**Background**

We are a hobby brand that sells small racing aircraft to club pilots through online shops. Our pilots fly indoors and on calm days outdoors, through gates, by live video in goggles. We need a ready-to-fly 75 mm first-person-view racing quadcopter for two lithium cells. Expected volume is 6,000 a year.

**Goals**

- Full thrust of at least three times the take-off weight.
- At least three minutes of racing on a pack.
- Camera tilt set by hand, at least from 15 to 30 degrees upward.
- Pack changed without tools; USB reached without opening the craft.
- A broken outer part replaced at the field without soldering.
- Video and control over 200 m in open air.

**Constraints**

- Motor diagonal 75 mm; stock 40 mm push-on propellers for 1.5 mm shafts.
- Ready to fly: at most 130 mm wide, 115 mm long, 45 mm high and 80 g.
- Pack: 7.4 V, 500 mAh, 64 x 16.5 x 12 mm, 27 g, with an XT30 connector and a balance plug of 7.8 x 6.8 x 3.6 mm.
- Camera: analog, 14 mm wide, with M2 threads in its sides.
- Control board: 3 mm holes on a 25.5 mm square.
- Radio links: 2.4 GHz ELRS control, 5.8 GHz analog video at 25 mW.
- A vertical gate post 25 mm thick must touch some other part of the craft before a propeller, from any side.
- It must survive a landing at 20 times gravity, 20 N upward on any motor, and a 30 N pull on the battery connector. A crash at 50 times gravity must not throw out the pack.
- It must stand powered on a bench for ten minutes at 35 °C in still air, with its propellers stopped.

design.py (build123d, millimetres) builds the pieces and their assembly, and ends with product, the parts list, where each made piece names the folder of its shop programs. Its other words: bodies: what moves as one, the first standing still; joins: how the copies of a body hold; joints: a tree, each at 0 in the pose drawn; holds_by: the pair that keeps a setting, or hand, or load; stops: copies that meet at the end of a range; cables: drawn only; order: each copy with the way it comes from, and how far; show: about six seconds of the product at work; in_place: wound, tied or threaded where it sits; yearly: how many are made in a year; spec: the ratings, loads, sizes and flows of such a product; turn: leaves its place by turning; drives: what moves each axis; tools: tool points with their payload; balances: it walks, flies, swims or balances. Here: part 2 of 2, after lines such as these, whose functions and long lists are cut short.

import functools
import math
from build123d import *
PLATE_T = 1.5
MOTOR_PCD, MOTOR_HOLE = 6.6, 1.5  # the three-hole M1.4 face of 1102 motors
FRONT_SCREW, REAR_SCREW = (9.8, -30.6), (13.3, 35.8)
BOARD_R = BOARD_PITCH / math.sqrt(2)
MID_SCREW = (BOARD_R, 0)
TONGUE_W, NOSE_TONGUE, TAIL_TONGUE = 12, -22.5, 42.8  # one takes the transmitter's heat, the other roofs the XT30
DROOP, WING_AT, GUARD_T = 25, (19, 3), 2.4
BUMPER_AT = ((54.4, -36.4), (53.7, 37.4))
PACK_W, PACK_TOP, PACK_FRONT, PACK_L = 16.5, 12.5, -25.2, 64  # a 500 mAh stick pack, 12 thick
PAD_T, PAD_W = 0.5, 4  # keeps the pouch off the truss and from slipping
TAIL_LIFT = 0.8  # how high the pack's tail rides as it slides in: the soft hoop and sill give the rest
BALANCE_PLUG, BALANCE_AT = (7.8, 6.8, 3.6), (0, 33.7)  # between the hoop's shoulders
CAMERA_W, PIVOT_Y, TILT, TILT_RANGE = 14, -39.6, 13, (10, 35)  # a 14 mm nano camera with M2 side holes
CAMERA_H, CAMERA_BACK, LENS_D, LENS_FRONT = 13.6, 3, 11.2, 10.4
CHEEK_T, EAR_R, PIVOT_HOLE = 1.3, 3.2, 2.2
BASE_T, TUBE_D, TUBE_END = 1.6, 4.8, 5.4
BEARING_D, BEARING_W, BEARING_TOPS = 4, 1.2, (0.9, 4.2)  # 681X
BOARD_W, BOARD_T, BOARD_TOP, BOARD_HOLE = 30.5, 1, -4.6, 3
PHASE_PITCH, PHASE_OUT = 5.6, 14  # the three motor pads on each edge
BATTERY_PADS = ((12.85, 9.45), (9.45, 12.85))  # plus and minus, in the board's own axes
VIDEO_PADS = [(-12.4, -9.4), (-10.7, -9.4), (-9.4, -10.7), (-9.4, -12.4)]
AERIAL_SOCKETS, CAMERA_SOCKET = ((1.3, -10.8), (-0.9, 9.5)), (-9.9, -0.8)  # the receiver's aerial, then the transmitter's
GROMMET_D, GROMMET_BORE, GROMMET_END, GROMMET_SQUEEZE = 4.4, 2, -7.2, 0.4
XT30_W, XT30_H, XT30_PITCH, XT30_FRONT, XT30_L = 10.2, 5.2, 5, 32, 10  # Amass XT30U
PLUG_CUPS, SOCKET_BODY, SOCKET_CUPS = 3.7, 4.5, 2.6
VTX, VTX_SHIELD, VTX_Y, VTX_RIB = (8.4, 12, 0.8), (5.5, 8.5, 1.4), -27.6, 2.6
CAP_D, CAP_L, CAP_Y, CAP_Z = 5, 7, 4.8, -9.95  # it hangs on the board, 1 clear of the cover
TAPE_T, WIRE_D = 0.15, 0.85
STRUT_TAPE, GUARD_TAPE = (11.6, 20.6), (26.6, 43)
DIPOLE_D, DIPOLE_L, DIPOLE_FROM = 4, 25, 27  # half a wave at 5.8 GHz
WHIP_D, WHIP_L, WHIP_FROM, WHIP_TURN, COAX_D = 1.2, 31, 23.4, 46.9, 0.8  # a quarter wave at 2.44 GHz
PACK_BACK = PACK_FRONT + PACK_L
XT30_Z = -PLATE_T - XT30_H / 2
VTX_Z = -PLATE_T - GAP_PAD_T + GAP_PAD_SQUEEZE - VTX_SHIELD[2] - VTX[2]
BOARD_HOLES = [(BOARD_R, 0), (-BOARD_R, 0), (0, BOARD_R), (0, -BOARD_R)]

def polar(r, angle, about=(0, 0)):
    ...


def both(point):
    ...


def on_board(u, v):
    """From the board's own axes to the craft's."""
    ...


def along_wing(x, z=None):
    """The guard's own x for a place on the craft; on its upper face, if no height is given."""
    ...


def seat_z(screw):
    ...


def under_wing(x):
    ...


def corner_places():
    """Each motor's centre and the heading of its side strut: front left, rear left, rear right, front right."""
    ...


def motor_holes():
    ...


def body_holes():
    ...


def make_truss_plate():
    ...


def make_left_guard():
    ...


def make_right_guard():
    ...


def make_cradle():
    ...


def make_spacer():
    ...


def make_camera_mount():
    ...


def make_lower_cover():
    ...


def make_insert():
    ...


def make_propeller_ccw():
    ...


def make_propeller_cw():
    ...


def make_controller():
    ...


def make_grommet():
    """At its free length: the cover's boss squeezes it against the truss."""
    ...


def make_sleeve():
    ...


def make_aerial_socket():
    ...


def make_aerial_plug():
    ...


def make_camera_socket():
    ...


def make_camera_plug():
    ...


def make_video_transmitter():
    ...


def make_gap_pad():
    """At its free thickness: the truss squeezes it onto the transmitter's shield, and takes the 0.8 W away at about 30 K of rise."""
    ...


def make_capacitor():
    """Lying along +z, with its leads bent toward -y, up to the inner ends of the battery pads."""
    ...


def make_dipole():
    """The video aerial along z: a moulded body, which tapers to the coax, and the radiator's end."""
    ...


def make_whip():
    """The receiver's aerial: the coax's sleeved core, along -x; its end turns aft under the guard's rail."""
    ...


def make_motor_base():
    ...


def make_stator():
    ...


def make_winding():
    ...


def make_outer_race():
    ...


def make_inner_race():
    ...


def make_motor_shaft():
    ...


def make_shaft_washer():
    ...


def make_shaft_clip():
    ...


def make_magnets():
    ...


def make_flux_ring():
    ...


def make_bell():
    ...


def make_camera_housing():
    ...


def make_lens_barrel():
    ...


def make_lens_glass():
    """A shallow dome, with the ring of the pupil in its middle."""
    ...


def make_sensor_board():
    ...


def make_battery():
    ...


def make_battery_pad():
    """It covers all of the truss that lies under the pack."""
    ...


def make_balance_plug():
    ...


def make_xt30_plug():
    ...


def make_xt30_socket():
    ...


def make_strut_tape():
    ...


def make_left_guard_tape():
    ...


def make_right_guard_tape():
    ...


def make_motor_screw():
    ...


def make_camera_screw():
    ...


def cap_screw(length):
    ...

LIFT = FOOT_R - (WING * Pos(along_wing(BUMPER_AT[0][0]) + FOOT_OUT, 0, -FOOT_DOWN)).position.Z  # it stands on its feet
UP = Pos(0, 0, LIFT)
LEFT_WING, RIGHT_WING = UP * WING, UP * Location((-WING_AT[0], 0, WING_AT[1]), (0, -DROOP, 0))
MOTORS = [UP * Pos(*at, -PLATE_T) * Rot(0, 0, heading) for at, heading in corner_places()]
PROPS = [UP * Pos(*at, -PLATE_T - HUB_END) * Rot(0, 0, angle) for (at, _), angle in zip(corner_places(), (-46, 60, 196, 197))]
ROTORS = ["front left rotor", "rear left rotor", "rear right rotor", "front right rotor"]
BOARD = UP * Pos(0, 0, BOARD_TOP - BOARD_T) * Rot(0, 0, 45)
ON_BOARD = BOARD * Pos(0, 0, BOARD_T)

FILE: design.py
CAMERA = UP * Pos(0, PIVOT_Y, 0) * Rot(90 - TILT, 0, 0)
AERIAL_PLUGS = [ON_BOARD * Pos(*at) * Rot(0, 0, turn) for at, turn in zip(AERIAL_SOCKETS, (140, -40))]
DIPOLE = LEFT_WING * Pos(along_wing(DIPOLE_FROM), 0, -GUARD_T - DIPOLE_D / 2) * Rot(0, 90, 0)
WHIP = RIGHT_WING * Pos(-along_wing(WHIP_FROM), 0, -GUARD_T - WHIP_D / 2)
TRANSMITTER = UP * Pos(0, VTX_Y, VTX_Z)

if __name__ == "__main__":
    base, stator, winding, outer, inner = make_motor_base(), make_stator(), make_winding(), make_outer_race(), make_inner_race()
    shaft, washer, clip, magnets, flux, bell = make_motor_shaft(), make_shaft_washer(), make_shaft_clip(), make_magnets(), make_flux_ring(), make_bell()
    cw, ccw, grommet, tape = make_propeller_cw(), make_propeller_ccw(), make_grommet(), make_strut_tape()
    motor_screw, camera_screw, insert, sleeve, spacer = make_motor_screw(), make_camera_screw(), make_insert(), make_sleeve(), make_spacer()
    front_screw, middle_screw, rear_screw = cap_screw(12), cap_screw(14), cap_screw(10)
    assembly = Compound(children=[
        UP * make_truss_plate(),  # Truss plate-1
        LEFT_WING * make_left_guard(),  # Left guard-1
        RIGHT_WING * make_right_guard(),  # Right guard-1
        UP * make_cradle(),  # Battery cradle-1
        UP * make_camera_mount(),  # Camera mount-1
        UP * make_lower_cover(),  # Lower cover-1
        *[place * cw for place in PROPS[0::2]],  # Propeller CW
        *[place * ccw for place in PROPS[1::2]],  # Propeller CCW
        BOARD * make_controller(),  # Flight controller-1
        *[UP * Pos(*at) * grommet for at in BOARD_HOLES],  # Grommet
        *[ON_BOARD * Pos(*at) * make_aerial_socket() for at in AERIAL_SOCKETS],  # Aerial socket
        *[place * make_aerial_plug() for place in AERIAL_PLUGS],  # Aerial plug
        ON_BOARD * Pos(*CAMERA_SOCKET) * make_camera_socket(),  # Camera socket-1
        ON_BOARD * Pos(*CAMERA_SOCKET) * make_camera_plug(),  # Camera plug-1
        TRANSMITTER * make_video_transmitter(),  # Video transmitter-1
        TRANSMITTER * Pos(0, 0, VTX[2] + VTX_SHIELD[2]) * make_gap_pad(),  # Thermal pad-1
        UP * Pos(0, CAP_Y, CAP_Z) * Rot(-90, 0, 0) * make_capacitor(),  # Capacitor-1
        WHIP * make_whip(),  # Receiver aerial-1
        DIPOLE * make_dipole(),  # Transmitter aerial-1
        *[place * base for place in MOTORS],  # Motor base
        *[place * stator for place in MOTORS],  # Motor stator
        *[place * winding for place in MOTORS],  # Motor winding
        *[place * Pos(0, 0, -top) * outer for place in MOTORS for top in BEARING_TOPS],  # Bearing outer ring
        *[place * Pos(0, 0, -top) * inner for place in MOTORS for top in BEARING_TOPS],  # Bearing inner ring
        *[place * shaft for place in MOTORS],  # Motor shaft
        *[place * washer for place in MOTORS],  # Shaft washer
        *[place * clip for place in MOTORS],  # Shaft clip
        *[place * magnets for place in MOTORS],  # Rotor magnets
        *[place * flux for place in MOTORS],  # Rotor flux ring
        *[place * bell for place in MOTORS],  # Rotor bell
        CAMERA * make_camera_housing(),  # Camera housing-1
        CAMERA * make_lens_barrel(),  # Lens barrel-1
        CAMERA * make_lens_glass(),  # Lens glass-1
        CAMERA * make_sensor_board(),  # Camera sensor board-1
        UP * make_battery_pad(),  # Battery pad-1
        UP * Pos(0, PACK_FRONT, PAD_T) * make_battery(),  # Battery-1
        UP * Pos(*BALANCE_AT, PACK_TOP) * make_balance_plug(),  # Balance plug-1
        UP * Pos(0, XT30_FRONT, XT30_Z) * make_xt30_plug(),  # XT30 plug-1
        UP * Pos(0, XT30_FRONT + XT30_L, XT30_Z) * make_xt30_socket(),  # XT30 socket-1
        *[place * Pos(STRUT_TAPE[0], 0, PLATE_T) * Rot(0, 0, -90) * tape for place in MOTORS],  # Strut tape
        LEFT_WING * Pos(along_wing(GUARD_TAPE[0]), 0, 0) * Rot(0, 0, -90) * make_left_guard_tape(),  # Left guard tape-1
        RIGHT_WING * Pos(-along_wing(GUARD_TAPE[0]), 0, 0) * Rot(0, 0, 90) * make_right_guard_tape(),  # Right guard tape-1
        *[UP * Pos(*at) * motor_screw for at in motor_holes()],  # Motor screw
        *[UP * Pos(*at, seat_z(at)) * front_screw for at in both(FRONT_SCREW)],  # Front screw
        *[UP * Pos(*at, seat_z(at)) * middle_screw for at in both(MID_SCREW)],  # Middle screw
        *[UP * Pos(*at, seat_z(at)) * rear_screw for at in both(REAR_SCREW)],  # Rear screw
        *[CAMERA * Rot(0, turn, 0) * Pos(0, 0, CAMERA_W / 2 + CHEEK_T + 0.1) * camera_screw for turn in (90, -90)],  # Camera screw
        *[UP * Pos(*at, GROMMET_END if at in BOARD_HOLES else -PLATE_T) * insert for at in body_holes()],  # Insert
        *[UP * Pos(*at) * sleeve for at in both(MID_SCREW)],  # Grommet sleeve
        *[UP * Pos(*at) * spacer for at in both(REAR_SCREW)],  # Rear spacer
    ])


def made(folder, material, finish):
    return {"folder": folder, "material": material, "finish": finish}


def bought(name, material, finish, grams, **more):
    return {"bought": name, "material": material, "finish": finish, "grams": grams, **more}


def thread(male, d, pitch, start, end):
    return {"male": male, "d": d, "pitch": pitch, "from": list(start), "to": list(end)}


def locked_screw(name, d, pitch, length, grams, patch="nylon locking"):
    """With a nylon patch where it passes through polycarbonate, which any locking adhesive would craze."""
    return bought(f"{name} M{d}x{length} with {patch} patch", "steel", "blackened steel", grams, threads=[thread(True, d, pitch, (0, 0, 0), (0, 0, -length))])


def copies(name, *numbers):
    return [f"{name}-{n}" for n in numbers]


def motor_fixed(n):
    return [f"{name}-{n}" for name in ("Motor base", "Motor stator", "Motor winding")] + copies("Bearing outer ring", 2 * n - 1, 2 * n)


def motor_turning(n):
    names = ("Motor shaft", "Rotor bell", "Rotor flux ring", "Rotor magnets", "Shaft washer", "Shaft clip")
    return [f"{name}-{n}" for name in names] + copies("Bearing inner ring", 2 * n - 1, 2 * n)


def stop(place, point, way, body="frame"):
    """A point of a cable and its direction, given in the axes of a place."""
    at = (place * Pos(*point)).position
    return [body, [round(v, 2) for v in at], [round(v, 3) for v in ((place * Pos(Vector(point) + Vector(way).normalized())).position - at)]]


def cable(d, colour, *stops):
    return {"d": d, "finish": f"{colour} rubber", "through": list(stops)}


def phase_wire(sx, sy, k):
    """Wire k of a motor: under its strut and tape, round a loop at the side node, and down to its pad."""
    (at, heading), lane, z = corner_places()[0], (k - 1) * (WIRE_D + 0.02), -PLATE_T - WIRE_D / 2 - 0.03
    along = lambda r: polar(lane, heading + 90, polar(r, heading, at))
    radius, end = 3.5 - lane, STRUT_TAPE[1] + 0.6
    centre = polar(radius, heading + 90, along(end))
    points = [((*along(r), z), (*polar(1, heading), 0)) for r in (4.4, STRUT_TAPE[0], end)]
    points += [((*polar(radius, way - 90, centre), z - drop), (*polar(1, way), dive)) for way, drop, dive in ((166, 0.5, -0.3), (225, 1.5, -0.3))]
    points += [((*on_board((1 - k) * PHASE_PITCH, -PHASE_OUT), BOARD_TOP + WIRE_D / 2), (*polar(1, 225 - 10 * k), -0.15))]
    turn = lambda p: (sx * p[0], sy * p[1], p[2])
    return cable(WIRE_D, "black", *[stop(UP, turn(p), turn(way)) for p, way in points])


def camera_wire(lane, colour):
    """Beside the transmitter's shield, and up in front of the truss."""
    x, z = 3.9 + 0.65 * lane, VTX_Z + VTX[2] + 0.5
    return cable(0.6, colour, stop(ON_BOARD * Pos(*CAMERA_SOCKET), (lane * 0.7, -3.9, 1.5), (0, -1, 0)), stop(UP, (x, -16.5, z + 0.8), (0.3, -1, 0)),
                 stop(UP, (x, -23, z + 0.5), (0, -1, -0.1)), stop(UP, (x, -30.8, z), (0, -1, 0)),
                 stop(UP, (x - 0.3, -33, z + 2.2), (0, -0.1, 1)), stop(CAMERA, (3.4 + lane, 5.2, -CAMERA_BACK - 1), (0, 1, 0.15), "camera"))


def power_wires(side, pad, colour):
    """One pole: from its socket out round the tail and over the sill to the pack, and from the craft's plug to the board by a bow that leaves the board free on its grommets."""
    x, (px, py), cups, z = side * XT30_PITCH / 2, on_board(*pad), XT30_FRONT + XT30_L + SOCKET_BODY + SOCKET_CUPS, BOARD_TOP + 0.9
    loop = [((XT30_PITCH / 2, cups - 0.6, XT30_Z), (0.5, 1, -0.1)), ((7.3, cups + 2.4, XT30_Z - 0.5), (1, 0, 0.05)), ((11.5, cups - 1.3, -1.8), (0, -0.75, 0.65)),
            ((8.3, TAIL_TONGUE, 3.2), (-0.65, -0.65, 0.4)), ((5, PACK_BACK, 5), (-0.4, -1, 0.2))]
    return [cable(1.6, colour, *[stop(UP, (side * p[0], *p[1:]), (side * way[0], *way[1:])) for p, way in loop]),
            cable(1.6, colour, stop(UP, (x, XT30_FRONT - PLUG_CUPS, XT30_Z), (side * 0.6, -1, 0)), stop(UP, (side * 4.6, 25.2, z), (side * 0.75, -1, 0)),
                  stop(UP, (side * 6.3, 20.9, z), (0, -1, 0)), stop(UP, (px, py + 0.3, z), (-side, -0.25, 0)))]


def balance_wire(lane, colour):
    x, y, z, bend = BALANCE_AT[0] + 2.5 * lane, BALANCE_AT[1] + BALANCE_PLUG[1] / 2, PACK_TOP + BALANCE_PLUG[2] / 2, 2.3
    return cable(0.6, colour, *[stop(UP, (x, *polar(bend, angle, (y, z - bend))), (0, *polar(1, angle - 90))) for angle in (90, 0, -50)])


def video_wire(k, colour):
    """From the transmitter round the front grommet to its pad."""
    side, outer, z = math.copysign(1, k - 1.5), k in (1, 2), BOARD_TOP + 0.7
    pad = on_board(*VIDEO_PADS[k])
    return cable(0.5, colour, stop(TRANSMITTER, (side * (1.8 + 0.8 * outer), VTX[1] / 2 - 0.7, VTX[2] + 0.25), (side * 0.7, 1, 0)),
                 stop(UP, (side * (3.6 + 0.9 * outer), -BOARD_R, z), (0, 1, 0)), stop(UP, (*pad, BOARD_TOP + 0.25), (-side, 0.4, -0.4)))


FOUR, DOWNWARD, UPWARD = (1, 2, 3, 4), [0, 0, 1], [0, 0, -1]  # a piece that goes downward comes from above
PROPELLERS = ["Propeller CW-1", "Propeller CCW-1", "Propeller CW-2", "Propeller CCW-2"]
CAMERA_PARTS = ["Camera housing-1", "Lens barrel-1", "Lens glass-1", "Camera sensor board-1"]
INSERTS = copies("Insert", *range(1, 7))
SPIN = dict(zip(ROTORS, (-1, 1, -1, 1)))
MOTOR = "brushless outrunner motor 1102 14000KV 7.4 V, 26 W steady, 37 W in bursts"
PROPELLER = "three-blade propeller 40 mm, 25 mm pitch, push-on for a 1.5 mm shaft"
NANO_CAMERA = "analog FPV nano camera 14 mm 5 V 0.6 W with brass M2 inserts"
PACK = "LiPo battery 2S 7.4 V 500 mAh 75C with XT30 and balance leads"
TAPE = "acetate cloth tape 0.15 mm"
FROSTED = "#b9c1cb plastic"  # grained and translucent

product = {
    "name": "75 mm FPV racing quadcopter",
    "yearly": 6000,
    "pieces": {
        "Truss plate": made("truss_plate", "aluminium 7075-T6", "aluminium"),
        "Left guard": made("left_guard", "PC", FROSTED),
        "Right guard": made("right_guard", "PC", FROSTED),
        "Battery cradle": made("battery_cradle", "TPU", FROSTED),
        "Camera mount": made("camera_mount", "PC", FROSTED),
        "Lower cover": made("lower_cover", "PC", "#232325 plastic"),
        "Propeller CW": bought(f"{PROPELLER}, clockwise", "PC", "#3f3c39 plastic", 0.3),
        "Propeller CCW": bought(f"{PROPELLER}, anticlockwise", "PC", "#3f3c39 plastic", 0.3),
        "Flight controller": made("flight_controller", "FR4", "black plastic"),
        "Battery pad": made("battery_pad", "rubber CR", "black rubber"),
        "Grommet": bought("silicone damping grommet for 3 mm board holes", "silicone", "#8c2a2a rubber", 0.07),
        "Grommet sleeve": bought("spacer sleeve 2.1 x 1.7 x 5.7", "stainless steel 304", "stainless steel", 0.05),
        "Aerial socket": bought("U.FL coaxial socket", "brass", "gold", 0.02),
        "Aerial plug": bought("U.FL coaxial plug", "brass", "gold", 0.05),
        "Camera socket": bought("JST SH socket, 3 ways", "PA6", "#e8e4d8 plastic", 0.06),
        "Camera plug": bought("JST SH plug, 3 ways", "PA6", "white plastic", 0.04),
        "Video transmitter": bought("video transmitter module 5.8 GHz 25 mW 5 V 0.8 W", "FR4", "#9aa0a6 paint", 0.7),
        "Thermal pad": bought("self-adhesive thermal gap pad 3 W/mK, 1 mm", "silicone", "#7d8fa6 rubber", 0.12),
        "Capacitor": bought("polymer capacitor 100 uF 16 V 5 x 7", "aluminium", "black plastic", 0.3),
        "Receiver aerial": bought("quarter-wave whip antenna 2.4 GHz, 31 mm, on coax", "copper", "#55585c plastic", 0.1),
        "Transmitter aerial": bought("sleeve dipole antenna 5.8 GHz, 25 mm, on coax", "brass", "black plastic", 0.3),
        "Motor base": bought(MOTOR, "aluminium", "#26262a paint", 0.2, threads=[
            thread(False, 1.4, 0.3, (*polar(MOTOR_PCD / 2, turn), 0), (*polar(MOTOR_PCD / 2, turn), -BASE_T)) for turn in (60, 180, 300)]),
        "Motor stator": bought(MOTOR, "steel", "#2f4032 paint", 0.6),
        "Motor winding": bought(MOTOR, "copper", "copper", 0.5),
        "Bearing outer ring": bought(MOTOR, "steel", "stainless steel", 0.06),
        "Bearing inner ring": bought(MOTOR, "steel", "stainless steel", 0.02),
        "Motor shaft": bought(MOTOR, "steel", "stainless steel", 0.15),
        "Shaft washer": bought(MOTOR, "brass", "brass", 0.005),
        "Shaft clip": bought(MOTOR, "steel", "stainless steel", 0.01),
        "Rotor magnets": bought(MOTOR, "steel", "chrome", 0.29),
        "Rotor flux ring": bought(MOTOR, "steel", "#c98bb4 paint", 0.49),
        "Rotor bell": bought(MOTOR, "aluminium", "#34708c paint", 0.3),
        "Camera housing": bought(NANO_CAMERA, "ABS", "#1c1c20 plastic", 0.9, threads=[
            thread(False, 2, 0.4, (side * CAMERA_W / 2, 0, 0), (side * (CAMERA_W / 2 - 3), 0, 0)) for side in (1, -1)]),
        "Lens barrel": bought(NANO_CAMERA, "ABS", "#1c1c20 plastic", 1.4),
        "Lens glass": bought(NANO_CAMERA, "glass", "#34364a plastic", 0.2),
        "Camera sensor board": bought(NANO_CAMERA, "FR4", "black plastic", 0.5),
        "Battery": bought(PACK, "aluminium", "#ecebea plastic", 27),
        "Balance plug": bought(PACK, "PA6", "#141416 plastic", 0.3),
        "XT30 socket": bought("XT30U-F connector 15 A, on the battery's lead", "PA6", "#141416 plastic", 0.8),
        "XT30 plug": bought("XT30U-M connector 15 A, 30 A peak", "PA6", "#141416 plastic", 0.8),
        "Strut tape": bought(TAPE, "fabric", "#232327 rubber", 0.03),
        "Left guard tape": bought(TAPE, "fabric", "#232327 rubber", 0.07),
        "Right guard tape": bought(TAPE, "fabric", "#232327 rubber", 0.05),
        "Motor screw": locked_screw("cross recess screw", 1.4, 0.3, 3, 0.05, patch="dry thread lock"),
        # The six body screws take 0.02 N m over the drag of their patch: 63 N, or about 16 MPa on the guards under their heads
        "Front screw": locked_screw("socket cap screw", 1.6, 0.35, 12, 0.24),
        "Middle screw": locked_screw("socket cap screw", 1.6, 0.35, 14, 0.27),
        "Rear screw": locked_screw("socket cap screw", 1.6, 0.35, 10, 0.21),
        "Camera screw": locked_screw("pan head screw", 2, 0.4, 4, 0.2),
        "Insert": {"bought": "INSERT M1.6x3"},
        "Rear spacer": bought("spacer 3 x 1.7 x 3", "aluminium", "aluminium", 0.04),
    },
    "bodies": {
        "frame": ["Truss plate-1"],
        **{ROTORS[n - 1]: motor_turning(n) + [PROPELLERS[n - 1]] for n in FOUR},
        "camera": CAMERA_PARTS + copies("Camera screw", 1, 2),
    },
    "joins": [
        *[[PROPELLERS[n - 1], f"Motor shaft-{n}", "press"] for n in FOUR],
        *[[f"Strut tape-{n}", "Truss plate-1", "glue"] for n in FOUR],
        ["Left guard tape-1", "Left guard-1", "glue"],
        ["Right guard tape-1", "Right guard-1", "glue"],
        ["Transmitter aerial-1", "Left guard tape-1", "glue"],
        ["Receiver aerial-1", "Right guard tape-1", "glue"],
        *[[insert, "Lower cover-1", "press"] for insert in INSERTS],  # set hot
        *[[socket, "Flight controller-1", "solder"] for socket in copies("Aerial socket", 1, 2)],
        ["Camera socket-1", "Flight controller-1", "solder"],
        *[[f"Aerial plug-{n}", f"Aerial socket-{n}", "press"] for n in (1, 2)],  # each snaps on by a sprung collar
        ["Camera plug-1", "Camera socket-1", "press"],  # held by its contacts and two bumps
        ["Video transmitter-1", "Lower cover-1", "glue"],  # by double-sided tape
        ["Thermal pad-1", "Video transmitter-1", "glue"],
        ["Capacitor-1", "Flight controller-1", "solder"],  # a bead of silicone steadies its can on the board
        ["XT30 plug-1", "Truss plate-1", "glue"],  # epoxy on its top: 0.4 MPa at a pull of 30 N; the cover's shoulder takes the push
        ["XT30 socket-1", "XT30 plug-1", "press"],  # held by slit, sprung pins, and parted by hand for each pack
        ["Battery pad-1", "Truss plate-1", "glue"],
    ],
    "joints": [
        *[{"name": name, "type": "hinge", "on": "frame", "moves": name, "at": list(place.position), "axis": [0, 0, 1]} for name, place in zip(ROTORS, MOTORS)],
        {"name": "camera tilt", "type": "hinge", "on": "frame", "moves": "camera", "at": list(CAMERA.position), "axis": [-1, 0, 0],
         "range": [angle - TILT for angle in TILT_RANGE], "holds_by": ["Camera mount-1", "Camera housing-1"]},
    ],
    "stops": [{"joint": "camera tilt", "at": TILT_RANGE[0] - TILT, "between": ["Camera housing-1", "Lower cover-1"]},
              {"joint": "camera tilt", "at": TILT_RANGE[1] - TILT, "between": ["Camera housing-1", "Camera mount-1"]}],
    # Direct drive at 0.68 mN m/A: 70,000 rpm at the steady 3.5 A. At full throttle the propeller holds it to 60,000 rpm and 5 A, and lifts 60 g
    "drives": [{"joint": ROTORS[n - 1], "by": [f"Motor stator-{n}", f"Rotor magnets-{n}"], "rated": 0.0024, "peak": 0.0034, "speed": 420000} for n in FOUR],
    "tools": [{"on": "Battery cradle-1", "at": [0, 0, LIFT], "payload_kg": 0}],  # it carries only its own pack
    "balances": True,  # it flies
    # VBAT   7.4 V, 21 A peak: pack, XT30, 20 AWG silicone pair, the controller's battery pads with the capacitor across them, the twelve gate drivers.
    #        A full pack's 8.4 V sags to this under full throttle (0.05 ohm)
    # +5V    0.5 A from the controller's step-down converter: camera (SH plug: 5 V, ground, video), transmitter (5 V, ground, video, control)
    # +3V3   0.3 A from the controller's regulator: processor, gyroscope, display overlay, receiver, the four bridge controllers
    # Motors 5 A each at full throttle, from their own bridges (12 A transistors, bootstrap drivers) by three thin-walled 26 AWG PTFE wires, soldered, since plugs of this size bear 1 A;
    #        position by back-EMF, braking by the bridge. The bridge controllers ramp the throttle, and cut a rotor that stalls
    # Aerials: the transmitter's dipole under the left cross bar; the receiver's whip under the right one; both by coax and U.FL from the controller,
    #        to which a short coax brings the transmitter's signal
    # Pack   like all flight packs it has no fuse or cut-off, which would drop the craft: the controller measures it and warns in the pilot's goggles
    # Stop   the radio's disarm switch, or loss of the link, turns all bridges off; pulling the XT30 isolates them
    "cables": [
        *[phase_wire(sx, sy, k) for sx in (1, -1) for sy in (1, -1) for k in range(3)],
        *power_wires(1, BATTERY_PADS[0], "red"),
        *power_wires(-1, BATTERY_PADS[1], "black"),
        *[balance_wire(lane, colour) for lane, colour in ((1, "red"), (0, "black"), (-1, "black"))],
        *[camera_wire(lane, colour) for lane, colour in ((-1, "red"), (0, "black"), (1, "yellow"))],
        *[video_wire(k, colour) for k, colour in enumerate(("red", "black", "yellow", "green"))],
        cable(COAX_D, "black", stop(AERIAL_PLUGS[0], (3.2, 0, 1.6), (1, 0, 0)), stop(UP, (0, -5.6, -2.3), (-1, 0.6, 0)), stop(UP, (-8, -1.2, -2.3), (-1, 0, 0)),
              stop(UP, (-BOARD_R, -3, -3.2), (-1, 0, 0)), stop(WHIP, (0, 0, 0), (-1, 0.5, 0.6))),
        cable(COAX_D, "black", stop(AERIAL_PLUGS[1], (3.2, 0, 1.6), (1, 0, 0)), stop(UP, (0, 5.6, -2.6), (1, -0.6, 0)), stop(UP, (8, 1.2, -2.6), (1, 0, 0)),
              stop(UP, (BOARD_R, 3, -4), (1, 0, 0)), stop(DIPOLE, (0, 0, -2), (0, -0.5, 1))),
        # From under the transmitter to the underside of the controller
        cable(COAX_D, "black", stop(TRANSMITTER, (VTX[0] / 2 - 0.6, VTX[1] / 2 - 0.7, -COAX_D / 2), (0, 1, -0.3)), stop(UP, (4, -18, -6.15), (0.3, 1, 0)),
              stop(UP, (7.5, -11.5, BOARD_TOP - BOARD_T - COAX_D / 2), (0.4, 1, 0.1))),
    ],
    # It is built upright on the cover, which lies in a nest; only the propellers come from below
    "order": [
        {"put": ["Lower cover-1"]},
        {"put": INSERTS, "from": DOWNWARD, "travel": 10},
        {"group": "controller", "steps": [
            {"put": ["Flight controller-1"]},
            {"put": ["Aerial socket-1", "Aerial socket-2", "Camera socket-1"], "from": DOWNWARD, "travel": 8},
            {"put": ["Capacitor-1"], "from": UPWARD, "travel": 10},
            {"put": copies("Grommet", *FOUR), "from": DOWNWARD, "travel": 10},
            {"put": copies("Grommet sleeve", 1, 2), "from": DOWNWARD, "travel": 10},
            {"put": copies("Aerial plug", 1, 2), "from": DOWNWARD, "travel": 8}]},
        # The XT30 and the transmitter are soldered to the controller on the bench, and go in with it
        {"put": ["@controller", "XT30 plug-1", "Video transmitter-1"], "from": DOWNWARD, "travel": 20},
        {"put": ["Thermal pad-1"], "from": DOWNWARD, "travel": 10},
        {"group": "truss", "steps": [
            {"put": ["Truss plate-1"]},
            *[{"put": motor_fixed(n) + motor_turning(n), "from": UPWARD, "travel": 20} for n in FOUR],
            {"put": copies("Motor screw", *range(1, 13)), "from": DOWNWARD, "travel": 10},
            {"put": copies("Strut tape", *FOUR), "in_place": "wound"},
            {"put": ["Battery pad-1"], "from": DOWNWARD, "travel": 10},
            {"group": "nose", "steps": [
                {"put": ["Camera mount-1"]},
                {"put": CAMERA_PARTS, "from": [0, -1, 0], "travel": 20},
                {"put": ["Camera screw-1"], "from": [1, 0, 0], "travel": 10},
                {"put": ["Camera screw-2"], "from": [-1, 0, 0], "travel": 10}]},
            {"put": ["@nose"], "from": DOWNWARD, "travel": 20}]},
        {"put": ["@truss"], "from": DOWNWARD, "travel": 25},
        # Through the truss's four open windows the motors' wires are soldered and the camera's lead is plugged in
        {"put": ["Camera plug-1"], "path": [[2.3, -2.3, 0], [-2, -2, 0], [0, 0, 15]]},
        {"put": ["Battery cradle-1"], "from": DOWNWARD, "travel": 20},
        {"put": copies("Rear spacer", 1, 2), "from": DOWNWARD, "travel": 20},
        {"put": ["Left guard-1", "Right guard-1"], "from": DOWNWARD, "travel": 45},
        {"put": [f"{name} screw-{n}" for name in ("Front", "Middle", "Rear") for n in (1, 2)], "from": DOWNWARD, "travel": 20},
        {"put": ["Receiver aerial-1"], "from": [-1, 0, -1], "travel": 20},
        {"put": ["Transmitter aerial-1"], "from": [1, 0, -1], "travel": 20},
        {"put": ["Left guard tape-1", "Right guard tape-1"], "in_place": "wound"},
        {"put": PROPELLERS, "from": UPWARD, "travel": 15},
        {"put": ["Battery-1"], "turn": {"at": [0, PACK_FRONT, LIFT + PAD_T], "axis": [1, 0, 0], "angle": math.degrees(TAIL_LIFT / PACK_L)},
         "from": [0, 1, TAIL_LIFT / PACK_L], "travel": 75},
        {"put": ["Balance plug-1"], "from": [0, 1, 0], "travel": 12},
        {"put": ["XT30 socket-1"], "from": [0, 1, 0], "travel": 15},
    ],
    "show": [
        {"move": {"camera tilt": TILT_RANGE[1] - TILT}, "seconds": 1},
        {"move": {"camera tilt": 25 - TILT}, "seconds": 0.5},
        {"move": {name: 360 * way for name, way in SPIN.items()}, "seconds": 1.5},
        {"move": {name: 3240 * way for name, way in SPIN.items()}, "seconds": 3, "steady": True},
    ],
    "spec": {"grams": 67, "size": [117, 103, None], "volts": 7.4, "mates": [["Flight controller-1", "holes 25.5"]],
             # Full thrust on each motor, a foot's share of a landing at 20 g, the pack thrown against its bridge and its sill at 50 g, a knock on a motor, and a hand on the XT30
             "loads": [*[{"on": f"Motor base-{n}", "newtons": 0.6, "way": [0, 0, 1]} for n in FOUR],
                       *[{"on": name, "newtons": 3.3, "way": [0, 0, 1], "at": [side * BUMPER_AT[0][0], BUMPER_AT[0][1], LIFT + under_wing(BUMPER_AT[0][0])]}
                         for name, side in (("Left guard-1", 1), ("Right guard-1", -1))],
                       *[{"on": "Battery-1", "newtons": 13, "way": way} for way in ([0, 0, 1], [0, 1, 0])],
                       {"on": "Motor base-1", "newtons": 20, "way": [0, 0, 1]}, {"on": "XT30 plug-1", "newtons": 30, "way": [0, 1, 0]}]},
}
